We sell farm equipment from our own web shop, and growers with small, steep or wet fields keep asking for a crop-spraying drone. They now walk with knapsack sprayers or put a tractor on soaked ground. They need a rotor-borne aircraft that carries a tankful over the crop, holds its height above the leaves by itself, in dust and at dusk too, and shows the pilot the way ahead.

It reaches the buyer by carrier, in one carton. One person who has never seen it must make it ready without tools, and pack it again for the pickup. Most returns in this trade are for transit damage or one broken part, so an owner with hand tools must be able to replace what breaks. Battery and liquid are changed in the field without tools. Pesticide, rain, dust, sun and a daily rinse are normal.

| Need | Target or limit |
|---|---|
| Yearly volume | 10,000 |
| Liquid carried | 10 kg |
| Supply | 44.4 V |
| Power in full-load hover | 3,800 W at most |
| One battery charge | sprays the whole tank |
| One rotor stopped | still holds full weight, level |
| Mass, battery in, tank empty | 16.5 kg at most |
| Width over turning rotors | 2.3 m at most |
| Packed, rotors fitted | 950 × 950 × 650 mm at most |
| Sprayed width from 2 m up | 4 m at least |
| Clearance under the belly | 80 mm at least |
| Hard landing, all feet | 3 × full weight, nothing bent |
| Stands on a slope of | 15° |
| Filling opening | 70 mm at least |
| Spray tips it must take | 110° flat fan, size 01, 15 mm flange |

**Design reasoning**

**What the brief loads**

The mass budget is 13.8 kg ready to fly: 9.8 kg empty and a 4 kg battery. Adding up pieces and wires gives nearer 15 kg, which is still to be weighed, so I work every load at 25 kg full, or 245 N. The hard cases are one rotor stopped, peak thrust on the arms, and a 3 g landing (736 N).

**1. Eight rotors, because one may stop**

Six larger rotors would also fit within 2.3 m. With one stopped, though, staying level without spinning needs 61 N from each of four and nothing from the fifth, which leaves nothing to steer with. With eight, the hardest-worked rotors give about 43 N. The arms are sized for 50 N a rotor.

The propellers are 533 mm across, on a 1,500 mm circle. Neighbours clear each other by at least 39 mm, and the whole sweeps 2,034 mm.

**2. Four Y arms, because of the carton**

A straight arm hinged at the body's corner, 130 mm out, has 620 mm left to its rotor.
- Folded level along the body's side, its rotor ends 528 mm past the centre; the carton allows 475 mm.
- Folded down, it is longer than the 504 mm height of the arms.

So four fixed stems each carry a fork, and two branches hinge 34 mm past the fork's middle. Four branches fold 98° and the other four lie beside them at 84°. The blades pivot too and fold back beside the branches. The inner rotors park turned 20° from square to their branches. At that angle the outer blades' tips would span about 940 mm and leave the carton 5 mm a side, so the outer rotors park at 15°: about 900 mm, with some 10 mm between their blades and the inner ones.

**3. Arm tubes sized by peak thrust**

- **Stem, 30 × 1.5 mm:** two rotors give 100 N at 578 mm from the clamp's outer face. That is 57.8 N m ÷ 912 mm³ = 63 MPa.
- **Branch, 25 × 1 mm:** 50 N × 361 mm ÷ 435 mm³ = 41 MPa at its inner end.

Both are 6061-T6 aluminium, which yields at about 276 MPa. Carbon tube of the same size would save about 0.4 kg. The mass limit does not require it, and aluminium takes the local pressure of cross bolts well.

**4. A fold that locks by hand**

A loose pin would leave play at the rotor. Here a sleeve with a coarse 3 mm thread runs six turns onto the fork's barrel and seats on a cone of the branch. An O-ring drags on the tube to keep the sleeve from shaking loose, which a vibration test must prove.

Each branch turns on two separate M5 shoulder screws, one above and one below, so the wires pass between them through a gap of about 9.5 mm. They carry the bending: 50 N × 398 mm over about 31 mm gives 650 N each. Tightened to 2.4 N m, a screw has about 2,400 N of preload. That keeps its shoulder seated up to 3.2 N m, against 2.5 N m at peak thrust. But preload set by torque scatters by some 30 %, which can leave only 2.2 N m, so it must be controlled more closely or the screw made larger.

**5. Direct-drive motors**

Hover needs 31 N a rotor. With a rotor efficiency of 70 % (assumed), that is 328 W at the shaft, or 0.82 N m at 3,800 rpm; the motor is rated at 0.95 N m. At 50 N the same sum gives 1.34 N m against the motor's peak of 1.3 N m, so it tops out at about 48 N. Two 688 bearings stand 23 mm apart in the die-cast base. The controller sits under the motor, against a heat spreader.

**6. Spray from under the side rotors**

A rigid boom that reaches the side rotors would not fit the 950 mm carton. Four rods hang from the side pods instead, 1.33 m apart across the aircraft, and fold with the branches. Their tips stand 246 mm above the ground. The fan's inner edge passes about 36 mm clear of the skid pads.

Two pumps serve the front and rear pairs. Four size 01 tips at 3 bar give 1.56 l/min, so 10 litres last 6.4 minutes.

**7. Tank between the legs, battery above it**

The HDPE tank is bolted to both legs through sealed blind inserts. The battery slides out forward above it, held by two sprung latches, and the filler stands out to the side, so neither blocks the other. The battery tray also ties the legs together.

The height radar is a 108 mm drum. Hung under the tank's outlet it would need legs about 93 mm longer, and the packed height would pass 650 mm, so it sits outside the left leg.

**8. Legs sized by the landing**

Skids and struts are 18 × 1 mm tube.
- **Skid behind the rear strut, with at most a quarter of the load:** 184 N × 195 mm ÷ 215 mm³ = 167 MPa.
- **Front strut at the tray's bolt hole, with two thirds of its leg's load, since the battery sits forward:** 245 N × 108 mm ÷ 160 mm³ = 165 MPa.

**9. Wires and hoses**

Each arm has one harness inside its tubes, with a power plug and a command plug in the body, so an arm can be changed whole. Rubber bungs hold the wires and let cooling air through. Hoses run outside, clipped under the arms, where a leak shows.

**Making**

- **Tubes:** sawn and cross-drilled; the branches' inner ends are turned to a lead-in for the O-ring.
- **Forks, pods, leg fittings, blades (PA6-GF30):** injection moulded, with drafted sockets for the bonded tubes. The sleeves' coarse thread is turned afterwards.
- **Shell, cover, nose, pump housing (ASA); battery bay (flame-retardant PC-ABS):** injection moulded, 2 mm walls.
- **Motor bases, rotor caps, hinge ends, stem clamps, radar bracket (A380):** die-cast with draft; seats and threads are cut afterwards.
- **Frame plates, tray, pump plate, blade clamps (5052-H32):** pierced and blanked flat; only the tray is bent.
- **Tank:** blow moulded, parted through both necks.
- **Shoulder screws:** cold-headed, threads rolled.
- **Rotor yokes:** turned from steel tube. **Motor shafts:** headed, hardened and ground. **Tank caps (PP):** moulded, threads turned.
- **Bungs and gaskets:** die-cut. **Boots and skid pads:** pressed rubber.
- **Bought:** stators and magnets, bearings, pumps, manifold, radar, camera, radio, satellite receiver, nozzles, battery and its socket.

**Assembly and service**

1. Fit inserts and outlet to the tank, lay the tray on it, and bolt a leg to each side.
2. Add the lower shell with its nose, then the battery bay, pump unit and power board.
3. Fit the lower plate with clamp saddles, flight controller and radio.
4. Lay in the four finished arms, add the clamp caps, and close with the upper plate.
5. Fit the cover, nozzle hoses, filler cap and battery.

Blades and nozzles come off with hand tools. A motor's leads are soldered, so it is changed with an iron or with its whole arm. To change an arm, the cover, upper plate and its clamp cap come off, and its harness, hose and any aerial lead are unplugged.

**Check against the brief**

| Target | Verdict |
|---|---|
| 10,000 a year | met by moulding, casting and stamping |
| 10 kg liquid | to be tested by filling |
| 44.4 V | met, 12 cells × 3.7 V |
| 3,800 W hover | to be tested; about 3,150 W by the sums in 5, with 85 % motor efficiency and 70 W for pumps and electronics |
| One charge per tank | to be tested; even at the 3,800 W limit, 86 A for 6.4 min is 9.2 of 12 Ah |
| One rotor stopped | to be flown; 43 of about 48 N suffices, but takes 1.2 N m, above the motors' rated 0.95, so only long enough to land. The flight controller must therefore start that landing by itself, while the pilot can still steer, which isn't in the design yet; it can tell a stopped rotor by the lasting extra command that the neighbours then need. The test must show that it does so, and that the motors last to the ground at full weight |
| 16.5 kg | to be weighed; 13.8 kg budget, about 15 kg by adding up |
| 2.3 m width | met, 2.03 m |
| Packed size | met; about 900 × 900 × 578 mm over the tips of the outer blades leaves 25 mm a side for board and padding |
| 4 m sprayed | to be tested; 7 m by geometry, less in downwash |
| 80 mm clearance | met, 95 mm under the outlet elbow |
| 3 × landing | tubes stay below yield; moulded fittings to be tested |
| 15° slope | met; 22° even with the centre of mass as high as the arms |
| 70 mm filler | met, 77 mm |
| Standard tips | met; the nozzle cap seats the 15 mm flange of a 110-01 tip |
| Ready without tools | met: sleeves, latches and cap work by hand; a newcomer has yet to try it alone, repacking included |
| Repair with hand tools | met for arms and legs by changing them whole; a motor alone needs soldering. Missed for the battery socket and power board, whose shared leads are soldered: the board needs screw terminals |
| Height holding, view ahead | radar and nose camera fitted; to be flown, in dust and at dusk too |
| Carton drops, chemicals | to be tested |
| Rain, rinse, dust, sun | open; water can reach the motor controllers through the motor bases' lead slots. The boards need a coating, and all outer plastics but the ASA UV-stable grades, before testing |

**Weak spots still open**

- The fold screws' preload may fall too low (see 4), and they count on 450 MPa from headed 304; first articles must prove it.
- The moulded forks carry all the thrust past an open-sided barrel, and need a strength test.
- The motors fall about 3 % short of the torque for 50 N; the brief's hardest case needs 43 N.

design.py (build123d, millimetres) builds the pieces and their assembly, and ends with product, the parts list, where each made piece names the folder of its shop programs. Its other words: bodies: what moves as one, the first standing still; joins: how the copies of a body hold; joints: a tree, each at 0 in the pose drawn; stops: copies that meet at the end of a range; order: each copy with the way it comes from, and how far; show: about six seconds of the product at work; carries: the load of its use; yearly: how many are made in a year; spec: the ratings, loads, sizes and flows of such a product; drives: what moves each axis; tools: tool points with their payload; balances: it walks, flies, swims or balances; harnesses: wires and cables with their ends, holds and runs, cut to length. Part 1 of 3:

FILE: design.py
"""Crop-spraying octocopter with four folding Y arms. The nose points to -y, the radar to +x, the filler to -x."""
import math

from build123d import *


# Arms
ARM_Z = 504
FORK_R = 370
FORK_HALF = 41.5
BRANCH_L = 432  # middle of the fork to the rotor
STEM_D, STEM_WALL, STEM_START = 30, 1.5, 62
BRANCH_D, BRANCH_WALL = 25, 1
LEAD_IN_L, LEAD_IN_ANGLE, LEAD_IN_R = 1.6, 15, 0.2  # ISO 3601-2 lead-in on the branch's inner end, over which the sleeve's O-ring goes on
LEAD_IN_DROP = LEAD_IN_L * math.tan(math.radians(LEAD_IN_ANGLE))
SOCKET_DRAFT, GLUE_GAP = 0.55, 0.1  # bonded tube sockets

# Fold; places along the branch count from the middle of the fork
FORK_D, FORK_SOCKET, FORK_SEAT = 36, 52, 14
FORK_BOLT, FORK_BOLT_Z = 34, 19.5
HUB_LAND = (27.6, 7.5)
PIVOT_AT, PIVOT_Z, EAR_Z, EAR_INSIDE = 34, 18.5, 11.5, 4.8
BARREL_D, BARREL_END, SLOT_AT, SLOT_LIP = 32, 62, 19.2, 7.4
BALL_R = 12.3
COLLAR_AT, CONE_AT, TUBE_AT, SPIGOT_L = 63.4, 66, 71, 30
THREAD_PITCH, THREAD_DEPTH, THREAD_CREST, THREAD_PLAY = 3, 0.95, 0.9, 0.2  # coarse thread of the sleeves
SLEEVE_AT, SLEEVE_L, SLEEVE_TURNS, SLEEVE_RELIEF = 48, 40, 6, (11, 16)
DRAG_AT, DRAG_CORD, DRAG_GROOVE = 34, 1.5, (27.4, 2)  # an O-ring, squeezed a fifth, keeps the sleeve from shaking loose
SLEEVE_BORE, SLEEVE_ROOT = BARREL_D + 2 * (THREAD_PLAY - THREAD_DEPTH), BARREL_D + 2 * THREAD_PLAY
CLIP_AT, CLIP_W, CLIP_DROP = SLEEVE_AT + SLEEVE_L + THREAD_PITCH * SLEEVE_TURNS, 8, 27
FOLD = 98
AERIAL_AT, AERIAL_Z = 12, -17.5
PIVOT_D, PIVOT_SHOULDER, PIVOT_THREAD, PIVOT_RELIEF, PIVOT_PLAY = 5, 8, 5.5, (3, 1), 0.2
PIVOT_HEAD, PIVOT_SOCKET = [(4.5, 0), (4.5, 2), (3.8, 2.8), (0, 2.8)], (3, 2)
FOLD_D, FOLD_M, FOLD_THREAD, FOLD_RELIEF = 7, 5, 6.5, (3.9, 1)  # the two screws of a fold carry the branch's bending on their shoulders, and are tightened to 2.4 N m
PIVOT_SCREW = (PIVOT_D, PIVOT_SHOULDER, 4, PIVOT_THREAD, PIVOT_RELIEF)  # shoulder and its length, thread and its length, relief
FOLD_SCREW = (FOLD_D, PIVOT_Z - EAR_Z, FOLD_M, FOLD_THREAD, FOLD_RELIEF)

# Pod and motor; heights count from the arm plane
POD_R, POD_BOTTOM, POD_TOP, POD_WALL = 36.8, -16, 19, 2.2
POD_SOCKET, POD_SEAT, POD_BOLT, POD_BOLT_Z = 84, 40, 62, 17.5
TOWER_R, TOWER_TOP, TOWER_SEAT = 26, 10, 7.5  # four M3 on a 52 mm circle
TOWERS = [(TOWER_R * math.cos(math.radians(a)), TOWER_R * math.sin(math.radians(a))) for a in (45, 135, 225, 315)]
LENS_HALF, LENS_Z, LENS_BACK = 21, 7, 34.4
BOARD_T, BOARD_HOLE, WIRE_HOLE = 1.6, 3.2, 1.9
ESC_R, ESC_TOP, ESC_NOTCH = 31, 13, 4.5
ESC_HOLES = [(0, 25), (0, -25)]
PHASE_X, PHASE_PITCH, SUPPLY_PADS_X, SUPPLY_PADS_Y = 24.5, 7, -20, 2.4
SINK_X, SINK_Z, SINK_SIZE, GAP_PAD_T = 15, 15, (11, 22), 1.27
RING_R, RING_TOP, BASE_FLOOR, VENTS = 38, 30, 21.5, 24
BEARING_BORE, BEARING_D, BEARING_W, BEARING_SEAT = 8, 16, 5, 15.99  # 688
BONDED_SEAT = 16.02  # the upper bearing comes on the shaft and slides into retaining compound
BEARING_ZS = (POD_TOP, 42)
SEAT_D, SEAT_TOP, SEAT_WAIST = 22, 47, 14
STATOR_D, STATOR_H, STATOR_Z, WINDING, SLOTS = 60, 10, 36, 3, 24
MAGNET_Z, MAGNET_H, AIR_GAP, POLES = 35, 12, 0.3, 28
YOKE_D, YOKE_BORE, YOKE_Z, CAP_Z = 67, 64.4, 31, 51
CAP_TOP, CAP_SPIGOT, SHAFT_HEAD_Z = 53.5, 48.5, 55
SHAFT_END, SHIM_T, CLIP_T = 16, 0.5, 0.7

# Propeller, 21 x 7 inch
PROP_D = 533
BLADE_AT, BLADE_SEAT, BLADE_ROOT_D, BLADE_ROOT_T, BAR_T = 22, 60.5, 18, 4.5, 2.5
WASHER_T, WAVE_GAP = 0.3, 0.7  # a wave washer, 1.5 high when free, presses each blade on its thrust washer
BAR_Z, BAR_SCREW = BLADE_SEAT + WASHER_T + BLADE_ROOT_T + WAVE_GAP, 11
BLADE_ROWS = [  # from the pivot, leading edge, trailing edge, thickness, blade angle
    (4, 7, -7, 3.6, 0), (14, 8.5, -8.5, 4, 3), (29, 16, -21, 4.3, 15), (46, 22, -30, 4.3, 21), (80, 21, -28, 4, 15.5),
    (120, 18, -24, 3.5, 11.3), (160, 15, -20, 3.1, 8.8), (200, 11.5, -16, 2.6, 7.3), (228, 9, -13, 2.3, 6.5), (PROP_D / 2 - BLADE_AT, 4, -9, 1.8, 6)]
BLADE_FOLD, BLADE_PARK = 105, 82
ROTOR_ANGLES = (-18, -28, -84, 23, 2, -42, -74, -61)

# Nozzle rod
ROD_AT, ROD_D, ROD_WALL, ROD_TOP, ROD_L = 26, 18, 1, -22, 186
ROD_SLOT_AT, ROD_SLOT_L, ROD_SLOT_W = 80, 36, 9
ROD_FLANGE, NOZZLE_SCREW, HOSE_D = 4, 7, 6

# Body
BODY_HALF, BODY_CORNER, BODY_ROUND, WALL, BODY_DRAFT = 116, 130, 16, 2, 3
FLOOR_Z, VALLEY_Z, SHOULDER_Z = 462, 528, 534
PLATE_T, PLATE_INSET, CLAMP_H = 2, 8, 18
LOWER_Z, UPPER_Z = ARM_Z - CLAMP_H - PLATE_T, ARM_Z + CLAMP_H
CLAMP_R, CLAMP_JAW, CLAMP_BOLT, CLAMP_W, CLAMP_T, PEG_D = 93, 19, 19.5, 47, 7, 4
CLAMP_SCREWS = [(x, y) for x in (-CLAMP_JAW, CLAMP_JAW) for y in (-CLAMP_BOLT, CLAMP_BOLT)]
BOOT_D, LEG_STANDOFF = 34, LOWER_Z - FLOOR_Z - WALL
COVER_SCREWS = [(x, y) for x in (-42, 42) for y in (-100, 100)]
POWER_Z, POWER_BOX, POWER_PILOT = 468, (-58, -54, 58, 80), 8.6
POWER_HOLES = [(x, y) for x in (-52, 52) for y in (-44, 24, 74)]
ARM_PLUG_R, LEAD_Y, LEAD_PITCH, LEAD_HOLE = 50, 58, 12, 5.2
LINK_SOCKET, TAIL_SOCKETS = (45, 0), [(-20, 68), (20, 68), (0, 68)]
GROMMETS, CABLE_D = [(x, 100) for x in (-27, -9, 9, 27)], 4
DAMPER_H, FLIGHT_SIZE = 8, (50, 96)
FLIGHT_HOLES = [(x, y) for x in (-19, 19) for y in (-18, 18)]
ARM_SIGNAL_SOCKETS = [(17, 29), (-17, 29), (-17, -29), (17, -29)]
FLIGHT_SOCKETS = {"link": (20, 0), "radio": (0, -42), "gnss": (-20, 0), "sensors": (-4, 42)}
RADIO_Y, RADIO_HOLES = -74, [(-30, -84), (30, -84)]
RADIO_SIZE, RADIO_SOCKET, AERIAL_SOCKETS = (52, 32, 14), (0, 6), [(18, 11), (-18, 11)]
GNSS_X = -86
NOSE_DEPTH, NOSE_SCREWS, NOSE_CABLE = 22, [(-46, -29), (46, -29)], -10
CAMERA_Y, CAMERA_EAR, LAMP_X = -52, 33, 20
FILTER_X, FILTER_Y, FILTER_SIZE, FILTER_T = 28, -7, (42, 30), 5

# Legs; a leg's own z runs up the struts from the skid, and its x points outward
SKID_X, SKID_Z, SKID_Y, SKID_L, LEG_Y, LEG_LEAN = 248, 14, 34, 496, 10, 17.5
LEG_D, LEG_WALL, STRUT_Y, FITTING_D, FITTING_BOLT_X = 18, 1, 52, 23.5, 12.5
LEG_L = (FLOOR_Z - SKID_Z) / math.cos(math.radians(LEG_LEAN))
STRUT_START, STRUT_END = 14, 462
TEE_HALF, TEE_H, TEE_BOLT, BRACKET_BOLT = 22, 48, 34, 444
LOW_BRACE, RADAR_BRACE, FILLER_BRACE, TANK_BRACE = 112, 208, 246, 316
BRACE_HOLE, BRACE_WEB, BRACE_BOSS = 22, 4, 13
BRACKET_T, BRACKET_HOLES = 4, [(x, y) for x in (72, 96) for y in (-20, 20)]
TRAY_BOLT, COLLAR_D, COLLAR_HALF = 359, 21.6, 8
PAD_L = 50
RADAR_X, RADAR_Z, RADAR_D, RADAR_L, RADAR_PCD = 226, 163, 108, 118, 36

# Tank; rows of its skeleton, which the skin rounds off: height, half width, front, rear, bevel of the front corners
TANK_ROUND, TANK_WALL = 34, 2.5
TANK_ROWS = [(180, 42, -24, 50, 10), (232, 89, -100, 88, 18), (260, 105, -130, 102, 24), (284, 111.5, -139, 102, 28), (316, 101.4, -126, 102, 30), (324, 93, -110, 90, 26)]
KEEL_ROUND, KEEL_ROWS = 18, [(154, 24, -30, 42, 6), (214, 34, -112, 70, 6), (262, 38, -138, 80, 6)]
SPOUT_ROUND, SPOUT = 36, [(-100, 270), (-190, 322), (-196, 340), (-186, 340), (-100, 308)]
TANK_TOP, TANK_REAR = TANK_ROWS[-1][0] + TANK_ROUND, TANK_ROWS[2][3] + TANK_ROUND
BOWL, FILLER_LEAN, FILLER_D, FILLER_H = Vector(-194, LEG_Y, 340), 12, 82, 54
OUTLET_D, OUTLET_Z, CAP_DEPTH, GASKET_T, GASKET_SET = 40, 118, 14, 2, 1.6
NECK_PITCH, NECK_DEPTH, NECK_CREST, NECK_PLAY, NECK_TURNS = 4, 1.5, 0.8, 0.3, 2  # thread of both necks
INSERT_HOLE, INSERT_FLANGE, INSERT_THREAD = 6, 2, (4, 7)  # sealed rivet nuts; where the thread starts, and its length
INSERT_RING, INSERT_CORD, INSERT_GROOVE = 8.5, 1.5, (2.1, 1.1)  # a 7 x 1.5 O-ring in a groove under the flange, squeezed a quarter onto the wall

# Battery
BATTERY, BATTERY_REAR = (151, 195, 70), 55
SHEET_T, TRAY_T = 1.5, 2  # pump plate and battery tray
TRAY_Z = TANK_TOP + INSERT_FLANGE
TRAY_HOLES = [(x, y) for x in (-86, 86) for y in (-76, 56)]
BAY_HALF, BAY_FRONT, BAY_REAR, BAY_H, LATCH_H, EAR_T = 80, -108, 74, 85, 30, 3
LATCH_FOOT = [(79, -79), (91, -79), (82, -138, 1), (79, -138)]  # a foot ties each latch to the front ear
SOCKET_Z, SOCKET_SCREW = 36, 9
P_CLIP_T, P_CLIP_REACH = 1, 13

# Pump unit, in the plane of its plate
PUMP_Z, PUMP_X, PUMP_HEAD, PUMP_HEAD_H, PUMP_FOOT, PUMP_PORT = 300, 40, 50, 42, -40, 18
PUMP_CABLES, PUMP_CABLE_Z, PUMP_SPIGOT = (53, -53, 0), 6, 8
PUMP_HOLES = [(x, y) for x in (-17, 17) for y in (10, 32)]
PLATE_HOLES = [(x, y) for x in (-93, 93) for y in (-24, 8)]
HOUSING_HOLES = [(-42, 63), (42, 63), (-72, -50), (72, -50)]
MANIFOLD_TOP, MANIFOLD_HOLES = -50, [(-18, -30), (18, -30)]

CORNER_R, RIB_R = 1.5, 1  # inside corners of mouldings: between walls, and at the roots of ribs
M3_CLEAR, M4_CLEAR, CLINCH_HOLE, PILOT, STRETCH, RUBBER_FIT = 3.4, 4.5, 4.2, 2.4, 0.3, 0.97
X, Y, Z = Vector(1, 0, 0), Vector(0, 1, 0), Vector(0, 0, 1)
CUT, DOWN, SIDEWAYS, LENGTHWISE = Mode.SUBTRACT, Rot(180, 0, 0), Location(Plane.YZ), Rot(0, 90, 0)


# Frames

def point(frame, *at):
    return (frame * Pos(*at)).position


def heading(frame, way):
    return point(frame, *way) - frame.position


def leg_frame(side):
    return Pos(0, LEG_Y, 0) * Rot(0, 0, 90 - 90 * side) * Pos(SKID_X, 0, SKID_Z) * Rot(0, -LEG_LEAN, 0)


FILLER = Pos(BOWL) * Rot(0, -FILLER_LEAN, 0) * Pos(0, 0, FILLER_H)
OUTLET = Pos(0, LEG_Y, OUTLET_Z) * Rot(180, 0, 0)
NOSE = Pos(0, -BODY_HALF, 0) * Rot(90 + BODY_DRAFT, 0, 0)  # on the shell
BAY_WALL = Pos(0, BAY_REAR, 0) * Rot(-89, 0, 0) * Pos(0, -SOCKET_Z, 0)  # on the bay
PUMPS = Location(Plane((0, TANK_REAR + INSERT_FLANGE, PUMP_Z), x_dir=-X, z_dir=Y))
RADAR = Pos(RADAR_X, LEG_Y, RADAR_Z) * Rot(0, 90, 0)
TANK_INSERTS = ([leg_frame(side) * Pos(-BRACE_BOSS - INSERT_FLANGE, y, at) * Rot(0, 90, 0) for side, at in ((1, TANK_BRACE), (-1, FILLER_BRACE)) for y in (-BRACE_HOLE, BRACE_HOLE)]
                + [Pos(x, y, TANK_TOP) for x, y in TRAY_HOLES] + [PUMPS * Pos(x, y, -INSERT_FLANGE) for x, y in PLATE_HOLES])
BRACKET_FLOOR = (leg_frame(1) * Pos(0, 0, LEG_L)).inverse() * Pos(0, LEG_Y, FLOOR_Z)  # the shell's floor, on the leg bracket
RADAR_FOOT = RADAR.inverse() * leg_frame(1) * Pos(BRACE_WEB / 2, 0, (LOW_BRACE + RADAR_BRACE) / 2) * Rot(0, 90, 0)  # the braces, on the radar bracket
RADAR_FEET = [(x * (RADAR_BRACE - LOW_BRACE) / 2, y * BRACE_HOLE) for x in (-1, 1) for y in (-1, 1)]
RADAR_HOLES = [(RADAR_PCD / 2 * x, RADAR_PCD / 2 * y) for x, y in ((1, 0), (0, 1), (-1, 0), (0, -1))]
CLAMP_HOLES = [tuple(point(Rot(0, 0, 45 + 90 * k), CLAMP_R + x, y, 0))[:2] for k in range(4) for x, y in CLAMP_SCREWS]
LEG_BOLTS = [(side * x, LEG_Y + y) for side in (1, -1) for x, y in BRACKET_HOLES]


# Features

def outline(points):
    """A sketch through corners (u, v) or (u, v, radius)."""
    with BuildSketch() as sketch:
        Polygon(*[p[:2] for p in points], align=None)
        for u, v, radius in (p for p in points if len(p) > 2):
            fillet(sketch.vertices().sort_by_distance((u, v, 0))[0], radius)
    return sketch.face()


def mirrored(half):
    """The corners of an outline that is symmetric about its v axis."""
    return half + [(-p[0], *p[1:]) for p in reversed(half)]


def oblong(width, height, radius):
    return outline(mirrored([(width / 2, -height / 2, radius), (width / 2, height / 2, radius)]))


def turned(profile, at=(0, 0, 0), way=Z, mode=Mode.ADD):
    """A profile of (radius, height) corners, revolved about the axis through at."""
    return revolve(Plane(at, z_dir=way).location * Rot(90, 0, 0) * outline(profile), Axis(at, way), mode=mode)


def post(at, way, d, length, draft=0, mode=Mode.ADD):
    """A round boss or hole that narrows by its draft."""
    tip = d / 2 - length * math.tan(math.radians(draft))
    return turned([(0, 0), (d / 2, 0), (tip, length), (0, length)], at, way, mode)


def pad(sketch, frame, length, draft=0, edge=0, mode=Mode.ADD):
    """A sketch extruded along z of a frame, or of each in a pattern, with draft and its far edge rounded."""
    solid = extrude(sketch, length, dir=Z, mode=Mode.PRIVATE).solid()
    if draft:
        solid = solid.draft(solid.faces().sort_by(Axis.Z)[1:-1], Plane.XY, draft)
    if edge:
        solid = solid.fillet(edge, solid.edges().group_by(Axis.Z)[-1])
    add([place * solid for place in (frame if isinstance(frame, list) else [frame])], mode=mode)


def tube_seat(at, way, d, length, mode=Mode.ADD, draft=SOCKET_DRAFT):
    """The socket of a bonded tube, from its shoulder to its mouth, with a lead-in."""
    r = (d + GLUE_GAP) / 2
    mouth = r + length * math.tan(math.radians(draft))
    return turned([(0, 0), (r, 0), (mouth, length - 0.5), (mouth + 0.5, length), (0, length)], at, way, mode)


def coil(foot, tip, crest, turns, pitch=THREAD_PITCH):
    """A right-handed 60 degree thread from z = 0 upward, from its foot's radius to its flat tip's."""
    half = crest / 2 + abs(tip - foot) * math.tan(math.radians(30))
    section = Plane.XZ * outline([(foot, -half), (tip, -crest / 2), (tip, crest / 2), (foot, half)])
    turn = sweep(section, Edge.make_helix(pitch, pitch, foot), is_frenet=True, mode=Mode.PRIVATE)
    return [Pos(0, 0, k * pitch) * turn for k in range(turns)]


def body_corners(inset):
    a = BODY_HALF - inset
    b, radius = (BODY_CORNER - inset) * math.sqrt(2) - a, BODY_ROUND - inset
    return mirrored([(b, -a, radius), (a, -b, radius), (a, b, radius), (b, a, radius)])


# Arms

def make_tube(d, wall, length, holes=()):
    """A length of tube along z with cross holes (height, size) along x."""
    with BuildPart() as tube:
        with BuildSketch():
            Circle(d / 2)
            Circle(d / 2 - wall, mode=CUT)
        extrude(amount=length)
        for at, size in holes:
            post((-d, 0, at), X, size, 2 * d, mode=CUT)
    return tube.part


STEM = (STEM_D, STEM_WALL, FORK_R - FORK_SEAT - STEM_START, [(CLAMP_R - CLAMP_JAW - STEM_START, PEG_D), (FORK_R - FORK_BOLT - STEM_START, M3_CLEAR)])
BRANCH = (BRANCH_D, BRANCH_WALL, BRANCH_L - POD_SEAT - TUBE_AT, [(BRANCH_L - POD_BOLT - TUBE_AT, M3_CLEAR)])
SKID = (LEG_D, LEG_WALL, SKID_L, [(SKID_L / 2 + LEG_Y - SKID_Y + y, M3_CLEAR) for y in (-STRUT_Y, STRUT_Y)])
BRACES = {1: (LOW_BRACE, RADAR_BRACE, TANK_BRACE), -1: (LOW_BRACE, FILLER_BRACE)}
STRUTS = {side: (LEG_D, LEG_WALL, STRUT_END - STRUT_START, [(at - STRUT_START, M3_CLEAR) for at in (TEE_BOLT, *BRACES[side], TRAY_BOLT, BRACKET_BOLT)]) for side in BRACES}


def make_stem():
    return make_tube(*STEM)


def make_branch():
    d, wall, length, holes = BRANCH
    with BuildPart() as branch:
        turned([(d / 2 - wall, 0), (d / 2 - LEAD_IN_DROP, 0, LEAD_IN_R), (d / 2, LEAD_IN_L, LEAD_IN_R), (d / 2, length), (d / 2 - wall, length)])
        for at, size in holes:
            post((-d, 0, at), X, size, 2 * d, mode=CUT)
    return branch.part


def fork_channel():
    """The section of a barrel's channel, open to the side that the branch folds to."""
    with BuildSketch() as channel:
        with BuildLine():
            Polyline((0, -BALL_R), (SLOT_LIP, -BALL_R - 0.1), (SLOT_LIP, -22), (22, -22), (22, 22), (SLOT_LIP, 22), (SLOT_LIP, BALL_R + 0.1), (0, BALL_R))
            ThreePointArc((0, BALL_R), (-BALL_R, 0), (0, -BALL_R))
        make_face()
    return channel.face()


def fork_rooms():
    """The stem's socket with the hub where the wires divide, and the two barrels' channels"""
    with BuildPart() as hub:
        tube_seat((-FORK_SEAT, 0, 0), -X, STEM_D, FORK_SOCKET - FORK_SEAT)
        turned([(0, -FORK_SEAT), (14.3, -FORK_SEAT), (13.9, 13, 10), (0, 13)], way=X)
        post((0, 0, 0), X, *HUB_LAND, 0.8)  # blunts the windows' edge, over which the wires run
    rooms, length = [hub.part], BARREL_END + 1 - SLOT_AT
    for side in (1, -1):
        turn = Rot(0, 0, side * FORK_HALF)
        start = Plane(point(turn, SLOT_AT, 0, 0), x_dir=heading(turn, Y * side), z_dir=heading(turn, X))
        with BuildPart() as channel:
            inward = Pos(0, side * 26, 0) * Rot(side * 90, 0, 0)
            pad(outline([(6.5, -12, 1.5), (10, -12), (16, -9.3), (21.5, -3.5), (21.5, 3.5), (16, 9.3), (10, 12), (6.5, 12, 1.5)]), inward, 26, 0.8)
            pad(outline([(-8, -4, 2), (2.9, -10, 1.5), (2.9, 10, 1.5), (-8, 4, 2)]), inward, 9, 1)  # cores out the back of the fold's stop
            pad(fork_channel(), start.location, length, -0.8)
        rooms.append(channel.part)
    return rooms


def make_fork():
    turns = {side: Rot(0, 0, side * FORK_HALF) for side in (1, -1)}
    with BuildPart() as fork:
        turned([(0, -FORK_SOCKET), (FORK_D / 2, -FORK_SOCKET), (FORK_D / 2, 16, 15), (0, 16)], way=X)
        for turn in turns.values():
            turned([(0, 0), (BARREL_D / 2 - 3, 0), (BARREL_D / 2, 6), (BARREL_D / 2, BARREL_END - 0.6), (BARREL_D / 2 - 0.6, BARREL_END), (0, BARREL_END)], way=heading(turn, X))
            for up in (1, -1):
                post(point(turn, PIVOT_AT, 0, up * EAR_Z), Z * up, 11.5, PIVOT_Z - PIVOT_PLAY - EAR_Z, 3)
        pad(outline([(20, 0), (38, -16), (38, 16)]), Pos(0, 0, -1.4), 2.8)  # web in the crotch
        for up in (1, -1):
            post((-FORK_BOLT, 0, up * 14), Z * up, 9, FORK_BOLT_Z - 14, 3)
        post((AERIAL_AT, 0, -6), -Z, 11.5, -AERIAL_Z - 6, 3)
        for room in fork_rooms():
            add(room, mode=CUT)
        for side, turn in turns.items():
            post(point(turn, PIVOT_AT, 0, -PIVOT_Z), Z, FOLD_D + 0.2, 2 * PIVOT_Z, mode=CUT)
            for groove in coil(BARREL_D / 2 + 0.3, BARREL_D / 2 - THREAD_DEPTH, THREAD_CREST + THREAD_PLAY, 7):
                add(turn * Pos(SLEEVE_AT - 1.75 * THREAD_PITCH, 0, 0) * LENGTHWISE * Rot(0, 0, 90 * side) * Pos(0, 0, (side + 1) * THREAD_PITCH / 4) * groove, mode=CUT)
        post((-FORK_BOLT, 0, -FORK_BOLT_Z), Z, M3_CLEAR, 2 * FORK_BOLT_Z, mode=CUT)
        post((AERIAL_AT, 0, AERIAL_Z), Z, 6 + GLUE_GAP, 13, mode=CUT)  # takes an aerial, or drains
    return fork.part


def hinge_rooms():
    """The gap between the two ears and the bore behind it, through which the wires pass"""
    end = TUBE_AT + SPIGOT_L - PIVOT_AT
    with BuildPart() as gap:
        pad(outline([(-14, -5.3), (13, -4.2, 3), (13, 4.2, 3), (-14, 5.3)]), Pos(0, 15, 0) * Rot(90, 0, 0), 30)
    return gap.part, post((end, 0, 0), -X, 19.4, end - 8, 1.3, Mode.PRIVATE)


def hinge_casting():
    collar, cone, tube = COLLAR_AT - PIVOT_AT, CONE_AT - PIVOT_AT, TUBE_AT - PIVOT_AT
    spigot, end = (BRANCH_D - GLUE_GAP) / 2 - BRANCH_WALL, tube + SPIGOT_L
    with BuildPart() as hinge:
        with BuildSketch():
            with BuildLine():
                CenterArc((0, 0), BALL_R, 90, 90)
                Polyline((0, BALL_R), (collar, BRANCH_D / 2), (collar + 0.2, 15), (cone, 15), (tube, BRANCH_D / 2), (tube, spigot), (end - 1, spigot), (end, spigot - 0.4), (end, 0), (-BALL_R, 0))
            make_face()
        revolve(axis=Axis.X)
        for up in (1, -1):
            post((0, 0, up * EAR_Z), Z * up, 12, 3, -20, CUT)  # seat of the fold screw
        add(hinge_rooms(), mode=CUT)
    return hinge.part


def make_hinge_end():
    with BuildPart() as hinge:
        add(hinge_casting())
        post((0, 0, -BALL_R), Z, FOLD_M, 2 * BALL_R, mode=CUT)
    return hinge.part


def sleeve_moulding():
    cone = CONE_AT - SLEEVE_AT
    with BuildPart() as sleeve:
        turned([(0, 0), (18.7, 0), (18.4, cone), (15.5, cone + 8), (15, SLEEVE_L), (0, SLEEVE_L)])
        rib = loft([Pos(17, 0, 0) * oblong(5.4, 3.4, 1), Pos(15.6, 0, SLEEVE_L - 3) * oblong(4.6, 2.4, 1)], ruled=True, mode=Mode.PRIVATE)
        with PolarLocations(0, 12):
            add(rib)
        turned([(0, 0), (SLEEVE_ROOT / 2 + 0.3, 0), (SLEEVE_BORE / 2 + 0.16, 1.1), (SLEEVE_BORE / 2, cone - 0.5), (12.7, cone + 4.6), (12.9, SLEEVE_L), (0, SLEEVE_L)], mode=CUT)
    return sleeve.part


def make_lock_sleeve():
    with BuildPart() as sleeve:
        add(sleeve_moulding())
        post((0, 0, SLEEVE_RELIEF[0]), Z, SLEEVE_ROOT + 0.2, SLEEVE_RELIEF[1] - SLEEVE_RELIEF[0], mode=CUT)
        post((0, 0, DRAG_AT - DRAG_GROOVE[1] / 2), Z, *DRAG_GROOVE, mode=CUT)
        for groove in coil(SLEEVE_BORE / 2 - 0.3, SLEEVE_ROOT / 2, THREAD_CREST, 6):
            add(Pos(0, 0, -1.5 * THREAD_PITCH) * Rot(0, 0, 180) * groove, mode=CUT)
    return sleeve.part


STEM_BUNG, BRANCH_BUNG, BUNG_T, ROOT_BUNG = (STEM_D - 2 * STEM_WALL, 8), (BRANCH_D - 2 * BRANCH_WALL, 6.4), 4, 84


def bung_holes(d, bore):
    return [(0, 0, bore), *[(x * (d + bore) / 4, y * (d + bore) / 4, 3.5) for x, y in ((1, 0), (0, 1), (-1, 0), (0, -1))]]


def make_bung(d, bore):
    """Grips the wires in a tube's end and lets the cooling air through"""
    with BuildPart() as bung:
        post((0, 0, 0), Z, d + 2 * STRETCH, BUNG_T)
        for x, y, size in bung_holes(d, bore):
            post((x, y, 0), Z, size, BUNG_T, mode=CUT)
    return bung.part


def make_stem_bung():
    return make_bung(*STEM_BUNG)


def make_branch_bung():
    return make_bung(*BRANCH_BUNG)


def make_shoulder_screw(d, shoulder, size, length, relief):
    tip, neck = -shoulder - length, -shoulder - relief[1]
    with BuildPart() as screw:
        turned([(0, tip), (size / 2 - 0.4, tip), (size / 2, tip + 0.4), (size / 2, neck), (relief[0] / 2, neck), (relief[0] / 2, -shoulder), (d / 2, -shoulder), (d / 2, 0), *PIVOT_HEAD])
        with BuildSketch(Plane.XY.offset(PIVOT_HEAD[-1][1])):
            RegularPolygon(PIVOT_SOCKET[0] / 2, 6, major_radius=False)
        extrude(amount=-PIVOT_SOCKET[1], mode=CUT)
    return screw.part


def make_pivot_screw():
    return make_shoulder_screw(*PIVOT_SCREW)


def make_fold_screw():
    return make_shoulder_screw(*FOLD_SCREW)


def make_hose_clip():
    with BuildPart() as clip:
        post((0, 0, 0), Z, BRANCH_D + 5, CLIP_W, 1)
        pad(oblong(10, 3, 0.5), Pos(CLIP_DROP - 8, 0, 0), CLIP_W, 1)
        post((CLIP_DROP, 0, 0), Z, HOSE_D + 4.5, CLIP_W, 1)
        tube_seat((0, 0, CLIP_W), -Z, BRANCH_D, CLIP_W, CUT)
        post((CLIP_DROP, 0, 0), Z, HOSE_D + 0.3, CLIP_W, 1, CUT)
    return clip.part


# Pod, motor and propeller

def lens_window(play):
    return outline(mirrored([(LENS_HALF - 1 - play, LENS_Z, 3), (LENS_HALF - play, POD_TOP - 2 * play)]))


def pod_socket():
    with BuildPart() as room:
        tube_seat((-POD_SEAT, 0, 0), -X, BRANCH_D, POD_SOCKET - POD_SEAT)
        post((-POD_SEAT, 0, 0), X, 22.6, 10, 1)
    return room.part


def make_pod():
    floor = POD_BOTTOM + POD_WALL
    with BuildPart() as pod:
        turned([(0, POD_BOTTOM), (POD_R - 0.6, POD_BOTTOM, 5), (POD_R, 0), (POD_R - 0.35, POD_TOP), (0, POD_TOP)])
        post((-POD_SOCKET, 0, 0), X, BRANCH_D + 5.6, POD_SOCKET - 28)
        for up in (1, -1):
            post((-POD_BOLT, 0, up * 12), Z * up, 9, POD_BOLT_Z - 12, 3)
        turned([(0, floor), (33.7, floor, 3), (34.3, POD_TOP), (0, POD_TOP)], mode=CUT)
        for x, y in TOWERS:
            post((x, y, floor), Z, 10.6, TOWER_TOP - floor, 1)
            post((x, y, POD_BOTTOM), Z, 7, TOWER_SEAT - POD_BOTTOM, 1, CUT)
            post((x, y, TOWER_SEAT), Z, M3_CLEAR, 3, mode=CUT)
        post((28, 0, POD_BOTTOM), Z, 2.5, POD_WALL, 2, CUT)  # drain
        add(pod_socket(), mode=CUT)
        post((-POD_BOLT, 0, -POD_BOLT_Z), Z, M3_CLEAR, 2 * POD_BOLT_Z, mode=CUT)
        pad(lens_window(0), Pos(25, 0, 0) * SIDEWAYS, 15, mode=CUT)
    return pod.part


def make_lens():
    with BuildPart() as lens:
        turned([(LENS_BACK, 0), (POD_R, 0), (POD_R, POD_TOP + 1), (LENS_BACK, POD_TOP + 1)])
        pad(lens_window(0.05), SIDEWAYS, 40, mode=Mode.INTERSECT)
    return lens.part


def vent_places():
    return [Rot(0, 0, 360 / VENTS * (k + 0.5)) * Pos(RING_R, 0, POD_TOP) for k in range(VENTS)]


VENT = (7.4, 5.6, 1), 6, 3  # sketch, height, draft
LEAD_SLOT = oblong(6, 2 * PHASE_PITCH + 6, 2), Pos(PHASE_X, 0, POD_TOP), BASE_FLOOR - POD_TOP, 6
BASE_POSTS = (TOWERS, TOWER_TOP), (ESC_HOLES, ESC_TOP)


def base_casting():
    with BuildPart() as base:
        turned([(0, POD_TOP), (32, POD_TOP), (32.2, POD_TOP - 2), (33.9, POD_TOP - 2), (34.2, POD_TOP), (RING_R, POD_TOP), (RING_R - 0.04, POD_TOP + 4), (RING_R - 0.3, RING_TOP - 2.5), (RING_R - 1.2, RING_TOP),
                (35.3, RING_TOP), (34.9, BASE_FLOOR), (13.2, BASE_FLOOR, 1), (12.6, STATOR_Z), (SEAT_D / 2 - 0.02, STATOR_Z), (SEAT_D / 2 - 0.02, SEAT_TOP - 0.5), (SEAT_D / 2 - 0.52, SEAT_TOP), (0, SEAT_TOP)])
        pad(oblong(*VENT[0]), vent_places(), *VENT[1:], mode=CUT)
        for holes, foot in BASE_POSTS:
            for x, y in holes:
                post((x, y, POD_TOP), -Z, 6.8, POD_TOP - foot, 2)
        pad(oblong(*SINK_SIZE, 2), Pos(SINK_X, 0, POD_TOP) * DOWN, POD_TOP - SINK_Z, 3)  # heat spreader of the controller
        pad(*LEAD_SLOT, mode=CUT)
    return base.part


def make_motor_base():
    with BuildPart() as base:
        add(base_casting())
        for holes, foot in BASE_POSTS:
            with Locations(*[(x, y, BASE_FLOOR) for x, y in holes]):
                Hole(1.5, BASE_FLOOR - foot)
        low, high, r, upper = BEARING_ZS[0] + BEARING_W, BEARING_ZS[1], BEARING_SEAT / 2, BONDED_SEAT / 2  # seats of two 688 bearings
        turned([(0, POD_TOP), (r + 0.3, POD_TOP), (r, POD_TOP + 0.3), (r, low), (SEAT_WAIST / 2, low), (SEAT_WAIST / 2, high), (upper, high), (upper, SEAT_TOP - 0.3), (upper + 0.3, SEAT_TOP), (0, SEAT_TOP)], mode=CUT)
    return base.part


def make_rotor_yoke():
    inner, outer = YOKE_BORE / 2, YOKE_D / 2
    with BuildPart() as yoke:
        turned([(inner + 0.3, YOKE_Z), (outer - 0.3, YOKE_Z), (outer, YOKE_Z + 0.3), (outer, CAP_Z), (inner, CAP_Z), (inner, YOKE_Z + 0.3)])
    return yoke.part


CAP_BORE, CAP_SPIGOT_R = BEARING_BORE - 0.03, YOKE_BORE / 2 - 0.02  # pressed on the shaft and bonded in the yoke


def cap_casting(stock=0):
    with BuildPart() as cap:
        turned([(0, SEAT_TOP), (5.1, SEAT_TOP), (7, SEAT_TOP + 1.5), (7.2, CAP_Z), (30, CAP_Z), (30.2, CAP_SPIGOT), (CAP_SPIGOT_R - 0.3, CAP_SPIGOT), (CAP_SPIGOT_R + stock, CAP_SPIGOT + 0.3 + stock), (CAP_SPIGOT_R + 1.3 * stock, CAP_Z),
                (YOKE_D / 2, CAP_Z), (YOKE_D / 2, CAP_TOP - 1), (YOKE_D / 2 - 2, CAP_TOP), (7.2, CAP_TOP), (7, SHAFT_HEAD_Z), (4.4, SHAFT_HEAD_Z), (3, SHAFT_HEAD_Z - 1.4), (2.6, CAP_Z - 1), (0, CAP_Z - 1)])
        pad(oblong(18, 1.8, 0.6), [Rot(0, 0, 45 * k + 22.5) * Pos(19, 0, CAP_Z) * DOWN for k in range(8)], 1.5, 5)  # fan vanes
        for side in (1, -1):
            post((side * BLADE_AT, 0, CAP_TOP), Z, 11, BLADE_SEAT - CAP_TOP, 3)
            pad(oblong(13, 4, 0.5), Pos(side * 12.6, 0, CAP_TOP), 3.4, 3)  # takes the blade's pull to the hub
            post((0, side * BAR_SCREW, CAP_TOP), Z, 7, BAR_Z - CAP_TOP, 2)
    return cap.part


def make_rotor_cap():
    with BuildPart() as cap:
        add(cap_casting())
        for side in (1, -1):
            post((side * BLADE_AT, 0, CAP_Z), Z, 4, BLADE_SEAT - CAP_Z, mode=CUT)
            post((0, side * BAR_SCREW, CAP_Z), Z, 3, BAR_Z - CAP_Z, mode=CUT)
        post((0, 0, SEAT_TOP), Z, CAP_BORE, SHAFT_HEAD_Z - SEAT_TOP, mode=CUT)
    return cap.part


GROOVE_TOP, GROOVE_W, GROOVE_D, SHAFT_HEAD = POD_TOP - SHIM_T + 0.05, CLIP_T + 0.05, 6, (11, 1.5)  # DIN 6799 size 6


def make_motor_shaft():
    r, head, top = BEARING_BORE / 2, SHAFT_HEAD[0] / 2, SHAFT_HEAD_Z + SHAFT_HEAD[1]
    with BuildPart() as shaft:
        turned([(0, SHAFT_END), (r - 0.4, SHAFT_END), (r, SHAFT_END + 0.4), (r, GROOVE_TOP - GROOVE_W), (GROOVE_D / 2, GROOVE_TOP - GROOVE_W), (GROOVE_D / 2, GROOVE_TOP), (r, GROOVE_TOP),
                (r, SHAFT_HEAD_Z), (head, SHAFT_HEAD_Z), (head, top), (0, top)])
    return shaft.part


BAR_CORNERS = [(38, 0, 7.5), (22, 12, 20), (0, 18, 14), (-22, 12, 20), (-38, 0, 7.5), (-22, -12, 20), (0, -18, 14), (22, -12, 20)]
BAR_HOLES = [(0, 0, 8), *[(side * BLADE_AT, 0, PIVOT_D + 0.1) for side in (1, -1)], *[(0, side * BAR_SCREW, M3_CLEAR) for side in (1, -1)]]


def make_flat(corners, thickness, holes=(), windows=()):
    """A flat piece with round holes (x, y, size) and windows given by their corners."""
    with BuildPart() as flat:
        extrude(outline(corners), thickness, dir=Z)
        with BuildSketch():
            for x, y, d in holes:
                with Locations((x, y)):
                    Circle(d / 2)
        extrude(amount=thickness, mode=CUT)
        for window in windows:
            extrude(outline(window), thickness, dir=Z, mode=CUT)
    return flat.part


def make_blade_clamp():
    return make_flat(BAR_CORNERS, BAR_T, BAR_HOLES)


def blade_mean_line(row, hand, u):
    """The point of a section's cambered mean line at the share u of its chord."""
    x, lead, trail, _, angle = row
    y = lead + (trail - lead) * u
    camber = min(angle / 300, 0.03) * (lead - trail) * 4 * u * (1 - u)
    return Vector(x, hand * y, BLADE_ROOT_T / 2 + y * math.tan(math.radians(angle)) + camber)


def blade_section(row, hand):
    """An aerofoil with a round trailing edge, thickest at two fifths of the chord"""
    turns = [math.radians(a) for a in range(90, 450, 15)]
    points = [blade_mean_line(row, hand, (1 - math.cos(t)) / 2) + Z * (row[3] / 1.9 * (math.sin(t) + 0.12 * math.sin(3 * t) + 0.05 * math.sin(5 * t)) * (1 + 0.2 * math.cos(t))) for t in turns]
    return Face(Wire([Edge.make_spline(points, periodic=True, parameters=list(range(len(points) + 1)))]))


def make_blade(hand):
    with BuildPart() as blade:
        loft([blade_section(row, hand) for row in BLADE_ROWS])
        post((0, 0, 0), Z, BLADE_ROOT_D, BLADE_ROOT_T)
        post((0, 0, 0), Z, PIVOT_D + 0.2, BLADE_ROOT_T, mode=CUT)
    return blade.part


def make_blade_ccw():
    return make_blade(1)


def make_blade_cw():
    return make_blade(-1)


def make_motor_controller():
    with BuildPart() as board:
        with BuildSketch():
            Circle(ESC_R)
            with PolarLocations(TOWER_R + 5, 4, 45):
                SlotCenterToCenter(10, 2 * ESC_NOTCH, mode=CUT)
            with Locations(*ESC_HOLES):
                Circle(BOARD_HOLE / 2, mode=CUT)
            with Locations(*[(PHASE_X, k * PHASE_PITCH) for k in (-1, 0, 1)], *[(SUPPLY_PADS_X, side * SUPPLY_PADS_Y) for side in (1, -1)]):
                Circle(WIRE_HOLE / 2, mode=CUT)
        extrude(amount=BOARD_T)
    return board.part


# Nozzle rods

ROD_SOCKET, ROD_GUSSET_Y = 26, 5


def make_rod_mount():
    """Hangs from the pod's four screws; its own z points down the rod."""
    near, far, y = ROD_AT + TOWERS[1][0], ROD_AT + TOWERS[0][0], TOWERS[0][1]
    seat = POD_BOTTOM - ROD_TOP
    with BuildPart() as mount:
        pad(outline([(-13.5, -8, 8), (near - 3, -y - 5.5, 6), (far + 5.5, -y - 5.5, 5.5), (far + 5.5, y + 5.5, 5.5), (near - 3, y + 5.5, 6), (-13.5, 8, 8)]), Pos(), ROD_FLANGE, 2)
        post((0, 0, 0), Z, ROD_D + 5, seat + ROD_SOCKET, 0.6)
        fillet(mount.edges(Select.NEW), CORNER_R)
        for side in (1, -1):  # gussets
            loft([Pos(27, side * ROD_GUSSET_Y, ROD_FLANGE - 0.5) * Face.make_rect(40, 2.6), Pos(7.5, side * ROD_GUSSET_Y, ROD_FLANGE + 11) * Face.make_rect(2, 2)], ruled=True)
            fillet(mount.edges(Select.NEW), RIB_R)
        post((0, 0, seat), -Z, ROD_D - 2, seat, 1, CUT)
        tube_seat((0, 0, seat), Z, ROD_D, ROD_SOCKET, CUT)
        for x, y in TOWERS:
            post((ROD_AT + x, y, 0), Z, M3_CLEAR, ROD_FLANGE, mode=CUT)
    return mount.part


def make_nozzle_rod():
    with BuildPart() as rod:
        add(make_tube(ROD_D, ROD_WALL, ROD_L))
        with BuildSketch(Plane.YZ):  # the hose enters here
            with Locations((0, ROD_SLOT_AT)):
                SlotOverall(ROD_SLOT_L, ROD_SLOT_W, rotation=90)
        extrude(amount=-ROD_D, mode=CUT)
        post((0, 0, ROD_L - NOZZLE_SCREW), -X, M3_CLEAR, ROD_D, mode=CUT)
    return rod.part


# Body; shell and cover have their origin in the arm plane

def stem_openings():
    for k in range(4):
        turn = Rot(0, 0, 45 + 90 * k)
        post(point(turn, BODY_CORNER - 6, 0, 0), heading(turn, X), BOOT_D, 10, mode=CUT)


def make_lower_shell():
    depth = ARM_Z - FLOOR_Z
    with BuildPart() as shell:
        pad(outline(body_corners(0)), DOWN, depth, BODY_DRAFT, 8)
        pad(outline(body_corners(1.05)), Pos(), 1.5)  # lip inside the cover's rim
        pad(outline(body_corners(WALL)), Pos(), 1.5, mode=CUT)
        pad(outline(body_corners(WALL)), DOWN, depth - WALL, BODY_DRAFT, 8 - WALL, CUT)
        stem_openings()
        for x, y in POWER_HOLES:
            post((x, y, WALL - depth), Z, 6.2, POWER_Z - FLOOR_Z - WALL, 1)
            post((x, y, -depth), -Z, 6.2, 4, 3)  # keeps the screw's hole blind
            post((x, y, POWER_Z - ARM_Z), -Z, PILOT, POWER_PILOT, mode=CUT)
        for (x, y), d in [*[(p, M4_CLEAR) for p in LEG_BOLTS], *[(p, 9) for p in GROMMETS], ((0, LEAD_Y), 26)]:
            post((x, y, -depth), Z, d, WALL, mode=CUT)
        for (x, y), d in [*[(p, M3_CLEAR) for p in NOSE_SCREWS], ((0, NOSE_CABLE), 11)]:
            post(point(NOSE, x, y, -WALL / 2) - Y * WALL, Y, d, 2 * WALL, mode=CUT)
        for side in (1, -1):  # air from the filters
            pad(oblong(30, 14, 4), NOSE * Pos(side * FILTER_X, -13, 1) * DOWN, 4, 5, mode=CUT)
    return shell.part


def cover_form(inset):
    """The cover as a solid: a flat valley between two shoulders that run fore and aft."""
    valley, shoulder = VALLEY_Z - ARM_Z - inset, SHOULDER_Z - ARM_Z - inset
    with BuildPart() as form:
        pad(outline(body_corners(inset)), Pos(), shoulder + 5, BODY_DRAFT)
        crown = outline(mirrored([(130, -1), (130, shoulder), (62 + inset / 4, shoulder, 14 - inset), (46 + inset / 4, valley, 12 + inset)]))
        pad(crown, Pos(0, 130, 0) * Rot(90, 0, 0), 260, mode=Mode.INTERSECT)
        walls = [face for face in form.faces() if abs(face.normal_at().Z) < 0.1]
        fillet([edge for face in walls for edge in face.edges() if edge.bounding_box().min.Z > 1], 8 - inset)
    return form.part


def make_top_cover():
    plate = UPPER_Z + PLATE_T - ARM_Z
    with BuildPart() as cover:
        add(cover_form(0))
        add(cover_form(WALL), mode=CUT)
        pad(outline(body_corners(0.95)), Pos(), 1.7, mode=CUT)
        stem_openings()
        for x, y in COVER_SCREWS:
            post((x, y, plate), Z, 6.6, 2.5, -5)
            post((x, y, plate), Z, M3_CLEAR, 5, mode=CUT)
    return cover.part


def nose_corners(inset):
    return mirrored([(43 - inset, -68 + inset, 9 - inset), (45 - inset, -42 + inset / 2, 6 + inset), (57 - inset, -37 + inset / 2, 8 - inset), (57 - inset, 15 - inset, 9 - inset)])


def make_nose():
    face = NOSE_DEPTH - WALL
    with BuildPart() as nose:
        pad(outline(nose_corners(0)), Pos(), NOSE_DEPTH, 4, 4)
        pad(outline(nose_corners(WALL)), Pos(), face, 4, 2, CUT)
        for x, y in NOSE_SCREWS:
            post((x, y, 0), Z, 9.4, face + 0.5, -1)
            post((x, y, WALL), Z, 6.2, NOSE_DEPTH, -1, CUT)
            post((x, y, 0), Z, M3_CLEAR, WALL, mode=CUT)
        for side in (1, -1):
            post((side * CAMERA_EAR, CAMERA_Y, face), -Z, 6, 9, 1)
            post((side * CAMERA_EAR, CAMERA_Y, face), -Z, PILOT, 9, mode=CUT)
        with BuildSketch(Plane.XY.offset(face)):
            with Locations((FILTER_X, FILTER_Y), (-FILTER_X, FILTER_Y)):
                with GridLocations(0, 7, 1, 4):
                    SlotOverall(38, 4.4)
            with Locations((0, CAMERA_Y)):
                Circle(7.3)
                with GridLocations(2 * LAMP_X, 0, 2, 1):
                    Circle(5.3)
        extrude(amount=WALL, mode=CUT)
    return nose.part


def make_air_filter():
    with BuildPart() as foam:
        extrude(oblong(*FILTER_SIZE, 5), FILTER_T, dir=Z)
    return foam.part


def turned_corners(corners, angle):
    return [(*tuple(point(Rot(0, 0, angle), x, y, 0))[:2], r) for x, y, r in corners]


LOWER_HOLES = [*[(*p, M3_CLEAR) for p in CLAMP_HOLES], *[(*p, CLINCH_HOLE) for p in COVER_SCREWS + FLIGHT_HOLES + RADIO_HOLES], *[(*p, M4_CLEAR) for p in LEG_BOLTS]]
PLUG_WINDOW = mirrored([(13, ARM_PLUG_R - 10, 4), (13, ARM_PLUG_R + 12, 4)])
TAIL_WINDOW = mirrored([(28, 62, 4), (34, 84, 4), (34, 103, 4)])
LOWER_WINDOWS = [TAIL_WINDOW, [(LINK_SOCKET[0] + x, LINK_SOCKET[1] + y, 4) for x, y in mirrored([(8, -11), (8, 11)])], *[turned_corners(PLUG_WINDOW, 45 + 90 * k) for k in range(4)]]
UPPER_HOLES = [(*p, M3_CLEAR) for p in CLAMP_HOLES + COVER_SCREWS] + [(*p, 7) for p in RADIO_HOLES]
UPPER_WINDOW = mirrored([(22, -88, 6), (22, -66, 6), (66, -22, 6), (66, 22, 6), (22, 66, 6), (22, 88, 6)])


def make_lower_plate():
    return make_flat(body_corners(PLATE_INSET), PLATE_T, LOWER_HOLES, LOWER_WINDOWS)


def make_upper_plate():
    return make_flat(body_corners(PLATE_INSET), PLATE_T, UPPER_HOLES, [UPPER_WINDOW])


def clamp_casting():
    """One half, standing on its plate: two jaws joined by two rails, and a peg that clocks the stem"""
    with BuildPart() as clamp:
        for side in (1, -1):
            pad(oblong(CLAMP_T, CLAMP_W, 2), Pos(side * CLAMP_JAW, 0, 0), CLAMP_H - 0.4, 1.2)
            pad(oblong(2 * CLAMP_JAW, 3, 0.8), Pos(0, side * CLAMP_BOLT, 0), CLAMP_H - 3, 1.2)
        post((-2 * CLAMP_JAW, 0, CLAMP_H), X, STEM_D, 4 * CLAMP_JAW, mode=CUT)
        post((-CLAMP_JAW, 0, 2), Z, PEG_D - 0.1, 2.4, 5)
    return clamp.part


def make_stem_clamp(hole):
    with BuildPart() as clamp:
        add(clamp_casting())
        for x, y in CLAMP_SCREWS:
            post((x, y, 0), Z, hole, CLAMP_H, mode=CUT)
    return clamp.part


def make_clamp_saddle():
    return make_stem_clamp(3)


def make_clamp_cap():
    return make_stem_clamp(M3_CLEAR)


def make_stem_boot():
    with BuildPart() as boot:
        turned([(RUBBER_FIT * STEM_D / 2, -4), (BOOT_D / 2, -4), (BOOT_D / 2, 0), (19.5, 0), (19.5, 3), (17, 8), (RUBBER_FIT * STEM_D / 2, 8)])
    return boot.part


def make_power_board():
    x0, y0, x1, y1 = POWER_BOX
    return make_flat([(x0, y0, 4), (x1, y0, 4), (x1, y1, 4), (x0, y1, 4)], BOARD_T, [(*p, BOARD_HOLE) for p in POWER_HOLES] + [(side * LEAD_PITCH / 2, LEAD_Y, LEAD_HOLE) for side in (1, -1)])


def make_flight_controller():
    x, y = FLIGHT_SIZE[0] / 2, FLIGHT_SIZE[1] / 2
    return make_flat(mirrored([(x, -y, 4), (x, y, 4)]), BOARD_T, [(*p, BOARD_HOLE) for p in FLIGHT_HOLES])


# Landing gear

def make_skid():
    return make_tube(*SKID)


def make_left_strut():
    return make_tube(*STRUTS[1])


def make_right_strut():
    return make_tube(*STRUTS[-1])


def bolt_bosses(y, z):
    for side in (1, -1):
        post((side * 8, y, z), X * side, 8.5, FITTING_BOLT_X - 8, 3)


def bolt_hole(y, z):
    """Cross bolts through tubes act as pins, and are tightened to 0.3 N m only."""
    post((-FITTING_BOLT_X - 1, y, z), X, M3_CLEAR, 2 * FITTING_BOLT_X + 2, mode=CUT)


def tee_socket():
    with BuildPart() as room:
        tube_seat((0, 0, STRUT_START), Z, LEG_D, TEE_H - STRUT_START)
        post((0, 0, STRUT_START), -Z, LEG_D - 2, STRUT_START - 3, 1)
    return room.part


def make_skid_tee():
    with BuildPart() as tee:
        post((0, -TEE_HALF, 0), Y, FITTING_D + 0.6, 2 * TEE_HALF)
        post((0, 0, 0), Z, FITTING_D, TEE_H)
        fillet(tee.edges(Select.NEW), CORNER_R)
        pad(outline(mirrored([(20, 10), (10, 32)])), Pos(-1.2, 0, 0) * SIDEWAYS, 2.4)
        fillet(tee.edges(Select.NEW), RIB_R)
        for z in (0, TEE_BOLT):
            bolt_bosses(0, z)
            bolt_hole(0, z)
        for side in (1, -1):
            tube_seat((0, 0, 0), Y * side, LEG_D, TEE_HALF, CUT)
        add(tee_socket(), mode=CUT)
    return tee.part


BRACE_HALF = 11

def make_leg_brace():
    with BuildPart() as brace:
        for side in (1, -1):
            pad(oblong(2 * BRACE_HALF - 2, 2 * STRUT_Y, 1), Rot(0, 90 * side, 0), BRACE_WEB / 2, 2)
            pad(oblong(2.4, 2 * STRUT_Y - 10, 0.5), Pos(-1, 0, side * 8.4) * Rot(0, -90, 0), 6, 1)
        for side in (1, -1):
            post((0, side * STRUT_Y, -BRACE_HALF), Z, FITTING_D, 2 * BRACE_HALF)
            bolt_bosses(side * STRUT_Y, 0)
            bolt_hole(side * STRUT_Y, 0)
            for up in (1, -1):
                tube_seat((0, side * STRUT_Y, 0), Z * up, LEG_D, BRACE_HALF, CUT)
            post((0, side * BRACE_HOLE, 0), -X, 11, BRACE_BOSS, 1)
            post((BRACE_WEB / 2, side * BRACE_HOLE, 0), -X, M4_CLEAR, BRACE_BOSS + BRACE_WEB, -0.6, CUT)
    return brace.part


def make_strut_collar():
    """Seats the tray's bolt on the strut, and is slim enough to pass the filler"""
    with BuildPart() as collar:
        post((0, 0, -COLLAR_HALF), Z, COLLAR_D, 2 * COLLAR_HALF)
        bolt_bosses(0, 0)
        bolt_hole(0, 0)
        for up in (1, -1):
            tube_seat((0, 0, 0), Z * up, LEG_D, COLLAR_HALF, CUT)
    return collar.part


BRACKET_SOCKET, BRACKET_DRAFT = 42, 0.7


def bracket_moulding():
    """Its origin lies where the leg's middle meets the shell's floor."""
    floor = Plane(BRACKET_FLOOR)
    with BuildPart() as bracket:
        pad(outline([(-46, -30, 8), (-12, -67, 12), (15, -67, 12), (15, 67, 12), (-12, 67, 12), (-46, 30, 8)]), Pos(0, 0, 20) * DOWN, 40, 1)
        split(bisect_by=floor.offset(-BRACKET_T), keep=Keep.TOP)
        for side in (1, -1):
            post((0, side * STRUT_Y, 8), -Z, 2 * FITTING_BOLT_X + 0.8, BRACKET_SOCKET + 8, BRACKET_DRAFT)
            fillet(bracket.edges(Select.NEW), CORNER_R)
        pad(oblong(3.4, 2 * STRUT_Y, 1), Pos(7, 0, 0) * DOWN, 26, 0.6)
        fillet(bracket.edges(Select.NEW), RIB_R)
        for side in (1, -1):
            rib = Pos(0, side * STRUT_Y, 0) * Rot(0, 0, side * 28)
            loft([rib * Pos(-24, 0, 10) * oblong(36, 3.2, 0.5), rib * Pos(-9, 0, -18) * oblong(6, 2.4, 0.5)], ruled=True)
            fillet(bracket.edges(Select.NEW), RIB_R)
        split(bisect_by=floor, keep=Keep.BOTTOM)
        for side in (1, -1):
            tube_seat((0, side * STRUT_Y, STRUT_END - LEG_L), -Z, LEG_D, BRACKET_SOCKET + STRUT_END - LEG_L, CUT, BRACKET_DRAFT)
            post((0, side * STRUT_Y, STRUT_END - LEG_L), Z, LEG_D - 1.2, 16, 1, CUT)
    return bracket.part


def make_leg_bracket():
    with BuildPart() as bracket:
        add(bracket_moulding())
        for side in (1, -1):
            bolt_hole(side * STRUT_Y, BRACKET_BOLT - LEG_L)
        for x, y in BRACKET_HOLES:
            post(point(BRACKET_FLOOR, x, y, 0), heading(BRACKET_FLOOR, -Z), M4_CLEAR, BRACKET_T, mode=CUT)
    return bracket.part


def make_skid_pad():
    with BuildPart() as rubber:
        turned([(RUBBER_FIT * LEG_D / 2, 0), (SKID_Z - 3, 0), (SKID_Z, 10, 10), (SKID_Z, PAD_L, 8), (0, PAD_L), (0, PAD_L - 5), (RUBBER_FIT * LEG_D / 2, PAD_L - 5)])
    return rubber.part


RADAR_BOSS = 6


def radar_casting():
    """A cup on a slanted foot; its origin is the middle of the radar's base."""
    foot = Plane(RADAR_FOOT)
    with BuildPart() as bracket:
        pad(oblong(108, 62, 9), Pos(RADAR_FOOT.position.X, 0, -50), 60, 2)
        split(bisect_by=foot.offset(2.5), keep=Keep.BOTTOM)
        for x, y in RADAR_FEET:
            post(point(RADAR_FOOT, x, y, 0), foot.z_dir, 12, RADAR_BOSS, 20)
        turned([(0, -40), (28, -40), (26, 0, 3), (0, 0)])
        split(bisect_by=foot, keep=Keep.TOP)
        turned([(0, -40), (26, -40), (23.8, -EAR_T, 1), (0, -EAR_T)], mode=CUT)
        for x, y in RADAR_HOLES + [(0, 0)]:
            post((x, y, 0), -Z, M3_CLEAR if x or y else 18, EAR_T, -4, CUT)
    return bracket.part


def make_radar_bracket():
    with BuildPart() as bracket:
        add(radar_casting())
        for x, y in RADAR_FEET:
            post(point(RADAR_FOOT, x, y, 0), heading(RADAR_FOOT, Z), 4, RADAR_BOSS, mode=CUT)
    return bracket.part


# Tank and spray system

def swollen(rows, radius):
    """A faceted skeleton through rows, with a skin at that distance all round it."""
    with BuildPart() as body:
        ConvexPolyhedron([(x, y, z) for z, half, front, rear, bevel in rows for x, y in mirrored([(half - bevel, front), (half, front + bevel), (half, rear)])])
        offset(amount=radius, kind=Kind.ARC)
    return body.part


def tank_form(inset):
    """The tank as a solid, that far inside its skin."""
    with BuildPart() as spout:
        extrude(Plane.XZ.offset(-LEG_Y) * outline(SPOUT), 3, both=True)
        offset(amount=SPOUT_ROUND - inset, kind=Kind.ARC)
    with BuildPart() as lug:
        seat = leg_frame(-1) * Pos(-85, 0, FILLER_BRACE + 20) * Rot(0, 90, 0)
        pad(oblong(76 - 2 * inset, 74 - 2 * inset, 12 - inset), seat, 85 - BRACE_BOSS - INSERT_FLANGE - inset, 0, 8 - inset)
    neck = FILLER_D / 2 - inset
    with BuildPart() as bowl:
        turned([(0, -25), (neck - 14, -25), (neck, 5, 40 - inset), (neck, FILLER_H + inset), (0, FILLER_H + inset)], BOWL, heading(FILLER, Z))
    with BuildPart() as outlet:
        post((0, LEG_Y, OUTLET_Z - inset), Z, OUTLET_D - 2 * inset, 40)
    with BuildPart() as form:
        add(swollen(TANK_ROWS, TANK_ROUND - inset))
        for limb, blend in ((swollen(KEEL_ROWS, KEEL_ROUND - inset), 6), (outlet.part, 3), (spout.part, 10), (bowl.part, 6), (lug.part, 3)):
            add(limb)
            fillet(form.edges(Select.NEW), blend + inset)
    return form.part


def neck_threads():
    return [neck * Pos(0, 0, NECK_PITCH - CAP_DEPTH) * ridge for d, neck in ((FILLER_D, FILLER), (OUTLET_D, OUTLET)) for ridge in coil(d / 2 - 0.3, d / 2 + NECK_DEPTH, NECK_CREST, NECK_TURNS, NECK_PITCH)]


def make_tank():
    with BuildPart() as tank:
        add(tank_form(0))
        add(tank_form(TANK_WALL), mode=CUT)
        for ridge in neck_threads():
            add(ridge)
        for seat in TANK_INSERTS:
            post(point(seat, 0, 0, 1), heading(seat, -Z), INSERT_HOLE, TANK_WALL + 2, mode=CUT)
    return tank.part


CAP_WALL, CAP_RELIEF = 2.5, (-3.6, 3)
CAP_BEVEL = 2  # the relief's flank leans 45 degrees, so that the thread runs out blunt
FILLER_CAP, OUTLET_CAP = (FILLER_D, 16, 3.5, 8), (OUTLET_D, 12, 1.6, 12)  # neck, grip ribs and their height, hole


def cap_thread(d):
    """Bore and root of the cap for a neck of size d."""
    return d + 2 * NECK_PLAY, d + 2 * (NECK_PLAY + NECK_DEPTH)
